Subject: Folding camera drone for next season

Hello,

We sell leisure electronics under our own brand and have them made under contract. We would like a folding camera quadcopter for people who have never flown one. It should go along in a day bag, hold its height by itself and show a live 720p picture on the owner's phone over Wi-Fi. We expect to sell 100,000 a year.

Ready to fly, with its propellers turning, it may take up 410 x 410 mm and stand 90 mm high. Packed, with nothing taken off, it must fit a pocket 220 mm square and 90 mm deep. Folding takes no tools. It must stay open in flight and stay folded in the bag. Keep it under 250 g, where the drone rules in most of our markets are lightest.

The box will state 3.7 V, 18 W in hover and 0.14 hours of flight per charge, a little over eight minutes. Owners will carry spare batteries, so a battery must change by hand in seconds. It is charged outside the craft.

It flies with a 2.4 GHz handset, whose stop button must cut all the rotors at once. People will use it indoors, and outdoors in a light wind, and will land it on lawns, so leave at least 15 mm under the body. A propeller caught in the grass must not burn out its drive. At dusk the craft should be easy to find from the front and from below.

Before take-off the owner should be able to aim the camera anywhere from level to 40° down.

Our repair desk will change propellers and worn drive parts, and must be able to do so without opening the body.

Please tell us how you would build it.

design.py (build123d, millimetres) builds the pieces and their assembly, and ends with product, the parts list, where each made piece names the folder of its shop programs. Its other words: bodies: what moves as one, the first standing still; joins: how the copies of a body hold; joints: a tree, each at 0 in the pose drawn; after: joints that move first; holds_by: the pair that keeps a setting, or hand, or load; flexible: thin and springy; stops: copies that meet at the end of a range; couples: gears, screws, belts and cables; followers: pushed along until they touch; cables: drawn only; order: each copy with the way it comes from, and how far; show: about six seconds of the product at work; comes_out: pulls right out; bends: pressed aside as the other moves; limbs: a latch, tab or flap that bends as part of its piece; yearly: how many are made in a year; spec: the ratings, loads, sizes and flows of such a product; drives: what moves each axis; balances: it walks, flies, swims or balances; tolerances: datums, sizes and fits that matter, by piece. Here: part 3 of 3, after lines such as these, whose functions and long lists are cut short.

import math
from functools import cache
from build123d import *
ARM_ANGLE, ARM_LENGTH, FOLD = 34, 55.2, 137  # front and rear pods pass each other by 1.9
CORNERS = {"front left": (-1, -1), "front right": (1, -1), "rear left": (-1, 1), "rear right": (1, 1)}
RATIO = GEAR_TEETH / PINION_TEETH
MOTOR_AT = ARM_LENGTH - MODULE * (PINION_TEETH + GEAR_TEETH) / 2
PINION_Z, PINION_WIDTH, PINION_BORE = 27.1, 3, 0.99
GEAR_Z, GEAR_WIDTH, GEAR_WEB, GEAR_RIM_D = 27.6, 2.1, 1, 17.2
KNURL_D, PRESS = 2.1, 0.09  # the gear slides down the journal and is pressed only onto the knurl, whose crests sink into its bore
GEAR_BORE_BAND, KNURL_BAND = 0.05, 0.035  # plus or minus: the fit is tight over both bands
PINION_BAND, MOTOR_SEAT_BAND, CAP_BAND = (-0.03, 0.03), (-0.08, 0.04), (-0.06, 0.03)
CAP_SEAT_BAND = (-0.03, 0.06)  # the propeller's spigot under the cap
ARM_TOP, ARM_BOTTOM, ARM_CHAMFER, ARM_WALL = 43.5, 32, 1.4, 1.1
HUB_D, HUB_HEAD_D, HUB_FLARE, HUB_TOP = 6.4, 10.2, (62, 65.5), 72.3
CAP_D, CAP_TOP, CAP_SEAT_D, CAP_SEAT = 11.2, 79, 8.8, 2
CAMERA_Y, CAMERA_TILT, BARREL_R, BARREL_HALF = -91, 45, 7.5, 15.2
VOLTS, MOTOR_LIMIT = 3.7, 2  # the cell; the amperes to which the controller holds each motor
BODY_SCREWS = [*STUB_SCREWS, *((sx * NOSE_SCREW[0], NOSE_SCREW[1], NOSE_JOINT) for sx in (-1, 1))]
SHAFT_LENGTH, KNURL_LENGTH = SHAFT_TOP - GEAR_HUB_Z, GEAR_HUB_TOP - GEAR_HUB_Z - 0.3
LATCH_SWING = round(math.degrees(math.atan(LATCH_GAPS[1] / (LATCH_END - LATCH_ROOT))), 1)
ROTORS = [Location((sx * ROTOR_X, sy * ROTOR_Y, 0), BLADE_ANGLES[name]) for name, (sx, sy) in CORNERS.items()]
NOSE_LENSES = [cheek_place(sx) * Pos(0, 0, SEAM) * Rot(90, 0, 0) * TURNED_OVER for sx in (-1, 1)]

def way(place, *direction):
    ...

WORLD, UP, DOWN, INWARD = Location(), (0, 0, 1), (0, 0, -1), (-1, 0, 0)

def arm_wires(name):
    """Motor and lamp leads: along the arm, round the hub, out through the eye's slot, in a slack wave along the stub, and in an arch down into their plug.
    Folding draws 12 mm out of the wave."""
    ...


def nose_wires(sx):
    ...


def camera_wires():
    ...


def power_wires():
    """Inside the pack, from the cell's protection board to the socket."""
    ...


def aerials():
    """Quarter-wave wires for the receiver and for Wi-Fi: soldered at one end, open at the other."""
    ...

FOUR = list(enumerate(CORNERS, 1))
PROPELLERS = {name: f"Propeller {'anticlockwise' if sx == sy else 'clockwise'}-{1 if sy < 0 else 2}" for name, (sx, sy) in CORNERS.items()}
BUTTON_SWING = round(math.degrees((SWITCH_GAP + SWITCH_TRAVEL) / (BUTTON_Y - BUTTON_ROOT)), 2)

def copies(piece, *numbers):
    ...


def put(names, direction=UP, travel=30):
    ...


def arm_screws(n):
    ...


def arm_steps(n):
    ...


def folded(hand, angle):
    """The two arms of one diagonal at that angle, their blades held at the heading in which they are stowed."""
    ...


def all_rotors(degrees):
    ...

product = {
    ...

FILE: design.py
    "stops": [*({"joint": f"fold {name}", "at": at, "between": ["Lower shell-1", f"Arm cover-{n}"]} for n, name in FOUR for at in (0, FOLD)),
              {"joint": "camera tilt", "at": 0, "between": ["Camera shell-1", "Lower shell-1"]},
              {"joint": "camera tilt", "at": CAMERA_TILT, "between": ["Camera shell-2", "Upper shell-1"]},
              {"joint": "battery latch", "at": LATCH_SWING, "between": ["battery latch", "Battery lid-1"]},
              {"joint": "battery slide", "at": 0, "between": ["Battery shell-1", "Lower shell-1"]}],
    "couples": [{"follows": f"motor {name}", "drive": f"rotor {name}", "ratio": -RATIO, "between": [f"Pinion-{n}", f"Main gear-{n}"]} for n, name in FOUR],
    # The motor gives 0.9 mN m at 1.5 A and 1.25 at the 2 A that the controller allows; 7.56 : 1 at 90 %; 4,050 rpm in hover, 5,000 at most on a charged cell
    "drives": [{"joint": f"rotor {name}", "by": [f"Motor can-{n}", f"Motor shaft-{n}"], "rated": 0.006, "peak": 0.0085, "speed": 30000} for n, name in FOUR],
    "balances": True,
    "tolerances": {"Main gear": {"features": [{"at": [0, 0, GEAR_WIDTH], "size": [-GEAR_BORE_BAND, GEAR_BORE_BAND]}]},
                   "Rotor shaft": {"features": [{"at": [KNURL_D / 2, 0, KNURL_LENGTH / 2], "size": [-KNURL_BAND, KNURL_BAND]}]},
                   "Pinion": {"features": [{"at": [0, 0, PINION_WIDTH / 2], "size": list(PINION_BAND)}]},
                   "Arm": {"features": [{"at": [MOTOR_AT, 0, ARM_TOP], "size": list(MOTOR_SEAT_BAND)}]},
                   "Cap": {"features": [{"at": [0, 0, CAP_SEAT / 2], "size": list(CAP_BAND)}]},
                   **{f"Propeller {sense}": {"features": [{"at": [CAP_SEAT_D / 2, 0, HUB_TOP + CAP_SEAT / 2], "size": list(CAP_SEAT_BAND)}]}
                      for sense in ("anticlockwise", "clockwise")}},
    # Rails: VBAT, 3.7 V from the cell through two 20 AWG wires, pack socket and the bay plug on the board, 4.8 A in hover and 8.5 A at most;
    # VSW, 3.7 V behind the latching switch Q6, 0.45 A; +3V0 from the regulator U1, 40 mA.
    # Motors, 2 A each at most: VBAT and the low-side switches Q1 to Q4, on poles 1 and 2 of each arm's plug. The controller reads a 33 milliohm shunt
    # under each switch every millisecond and cuts the duty at 2 A; a blocked rotor (0.42 ohm, 6 A if unchecked) is switched off after 0.2 s.
    # Arm lamps, 7 mA each: VSW and the switch Q5, on poles 3 and 4. Nose lamps: VSW and Q5, on the two lamp plugs.
    # Wi-Fi board, 0.3 A: VSW, ground and one serial line on the camera plug; the camera hangs on its flat cable.
    # Inertial sensor, barometer, receiver and power button are on the flight board. There are no brakes or encoders;
    # the stop button is on the handset and zeroes the four gates. The cell's protection board is the fuse against a short circuit.
    "cables": [*(lead for name in CORNERS for lead in arm_wires(name)), *nose_wires(-1), *nose_wires(1), *camera_wires(), *power_wires(), *aerials()],
    "order": [
        *(step for n, _ in FOUR for step in arm_steps(n)),
        {"group": "camera", "steps": [put("Camera shell-1"), put("Camera module-1"), put("Camera shell-2"), put("Camera screw-1", DOWN), put("Camera screw-2"),
                                      put("Friction ring-1", INWARD, 8), put("Friction ring-2", (1, 0, 0), 8)]},
        {"group": "battery", "steps": [put("Battery shell-1"), put("Tape pad-2"), put("Battery cell-1"), put("Pack socket-1"), put("Battery lid-1"),
                                       put(copies("Battery screw", 1, 2, 3), DOWN)]},
        {"group": "board", "steps": [put("Flight board-1"), put(["Switch body-1", "Switch button-1"]),
                                     put([*copies("Arm socket", 1, 2, 3, 4), *copies("Lamp socket", 1, 2), "Camera socket-1"]), put("Bay plug-1", DOWN), put("Barometer foam-1")]},
        *({"group": f"eye {n}", "steps": [put(f"Nose lens-{n}"), put(f"Nose lamp-{n}", way(NOSE_LENSES[n - 1], 0, 0, 1), 8)]} for n in (1, 2)),
        {"group": "roof", "steps": [put("Upper shell-1"), put("Power button-1", DOWN)]},
        put("Lower shell-1"), put("Tape pad-1"), put("Wi-Fi board-1"), put("@board"), put(copies("Board screw", 1, 2, 3, 4)), put(copies("Detent spring", 1, 2, 3, 4)),
        *(put(f"@arm {n}") for n, _ in FOUR), put("@camera"), put("@eye 1"), put("@eye 2"),
        put([*copies("Arm plug", 1, 2, 3, 4), *copies("Lamp plug", 1, 2), "Camera plug-1"]),
        put("@roof", UP, 40), put(copies("Pivot screw", 1, 2, 3, 4)), put(copies("Body screw", *range(1, len(BODY_SCREWS) + 1)), DOWN),
        # The gears are still bare: one hand holds and turns the shaft by its gear while the other fits the propeller
        put(list(PROPELLERS.values())), *(put(f"Hub screw-{n}", way(ROTORS[n - 1], 0, 1, 0), 8) for n, _ in FOUR), put(copies("Cap", 1, 2, 3, 4)),
        put(copies("Gear cover", 1, 2, 3, 4), DOWN, 20), put([name for n, _ in FOUR for name in arm_screws(n)[2:]], DOWN, 20),
        put(copies("Leg", 1, 2, 3, 4), DOWN, 10), put(copies("Leg screw", 1, 2, 3, 4), DOWN),
        put("@battery", (0, 1, 0), 66),
    ],
    "show": [
        {"move": {**folded(1, 0), **folded(-1, 0)}, "seconds": 0.3},
        {"move": folded(1, FOLD), "seconds": 0.7}, {"move": folded(-1, FOLD), "seconds": 0.7},
        {"move": folded(-1, 0), "seconds": 0.7}, {"move": folded(1, 0), "seconds": 0.7},
        {"move": {"camera tilt": CAMERA_TILT}, "seconds": 0.5},  # like the arms, it is set by hand before the flight
        {"move": {"power button": BUTTON_SWING}, "seconds": 0.2}, {"move": {"power button": 0}, "light": True, "seconds": 0.2},
        {"move": all_rotors(2160), "seconds": 2.4, "steady": True},
    ],
    "spec": {"size": [None, None, 80], "grams": 188, "volts": VOLTS, "watts": 18, "run_hours": 0.14},
}
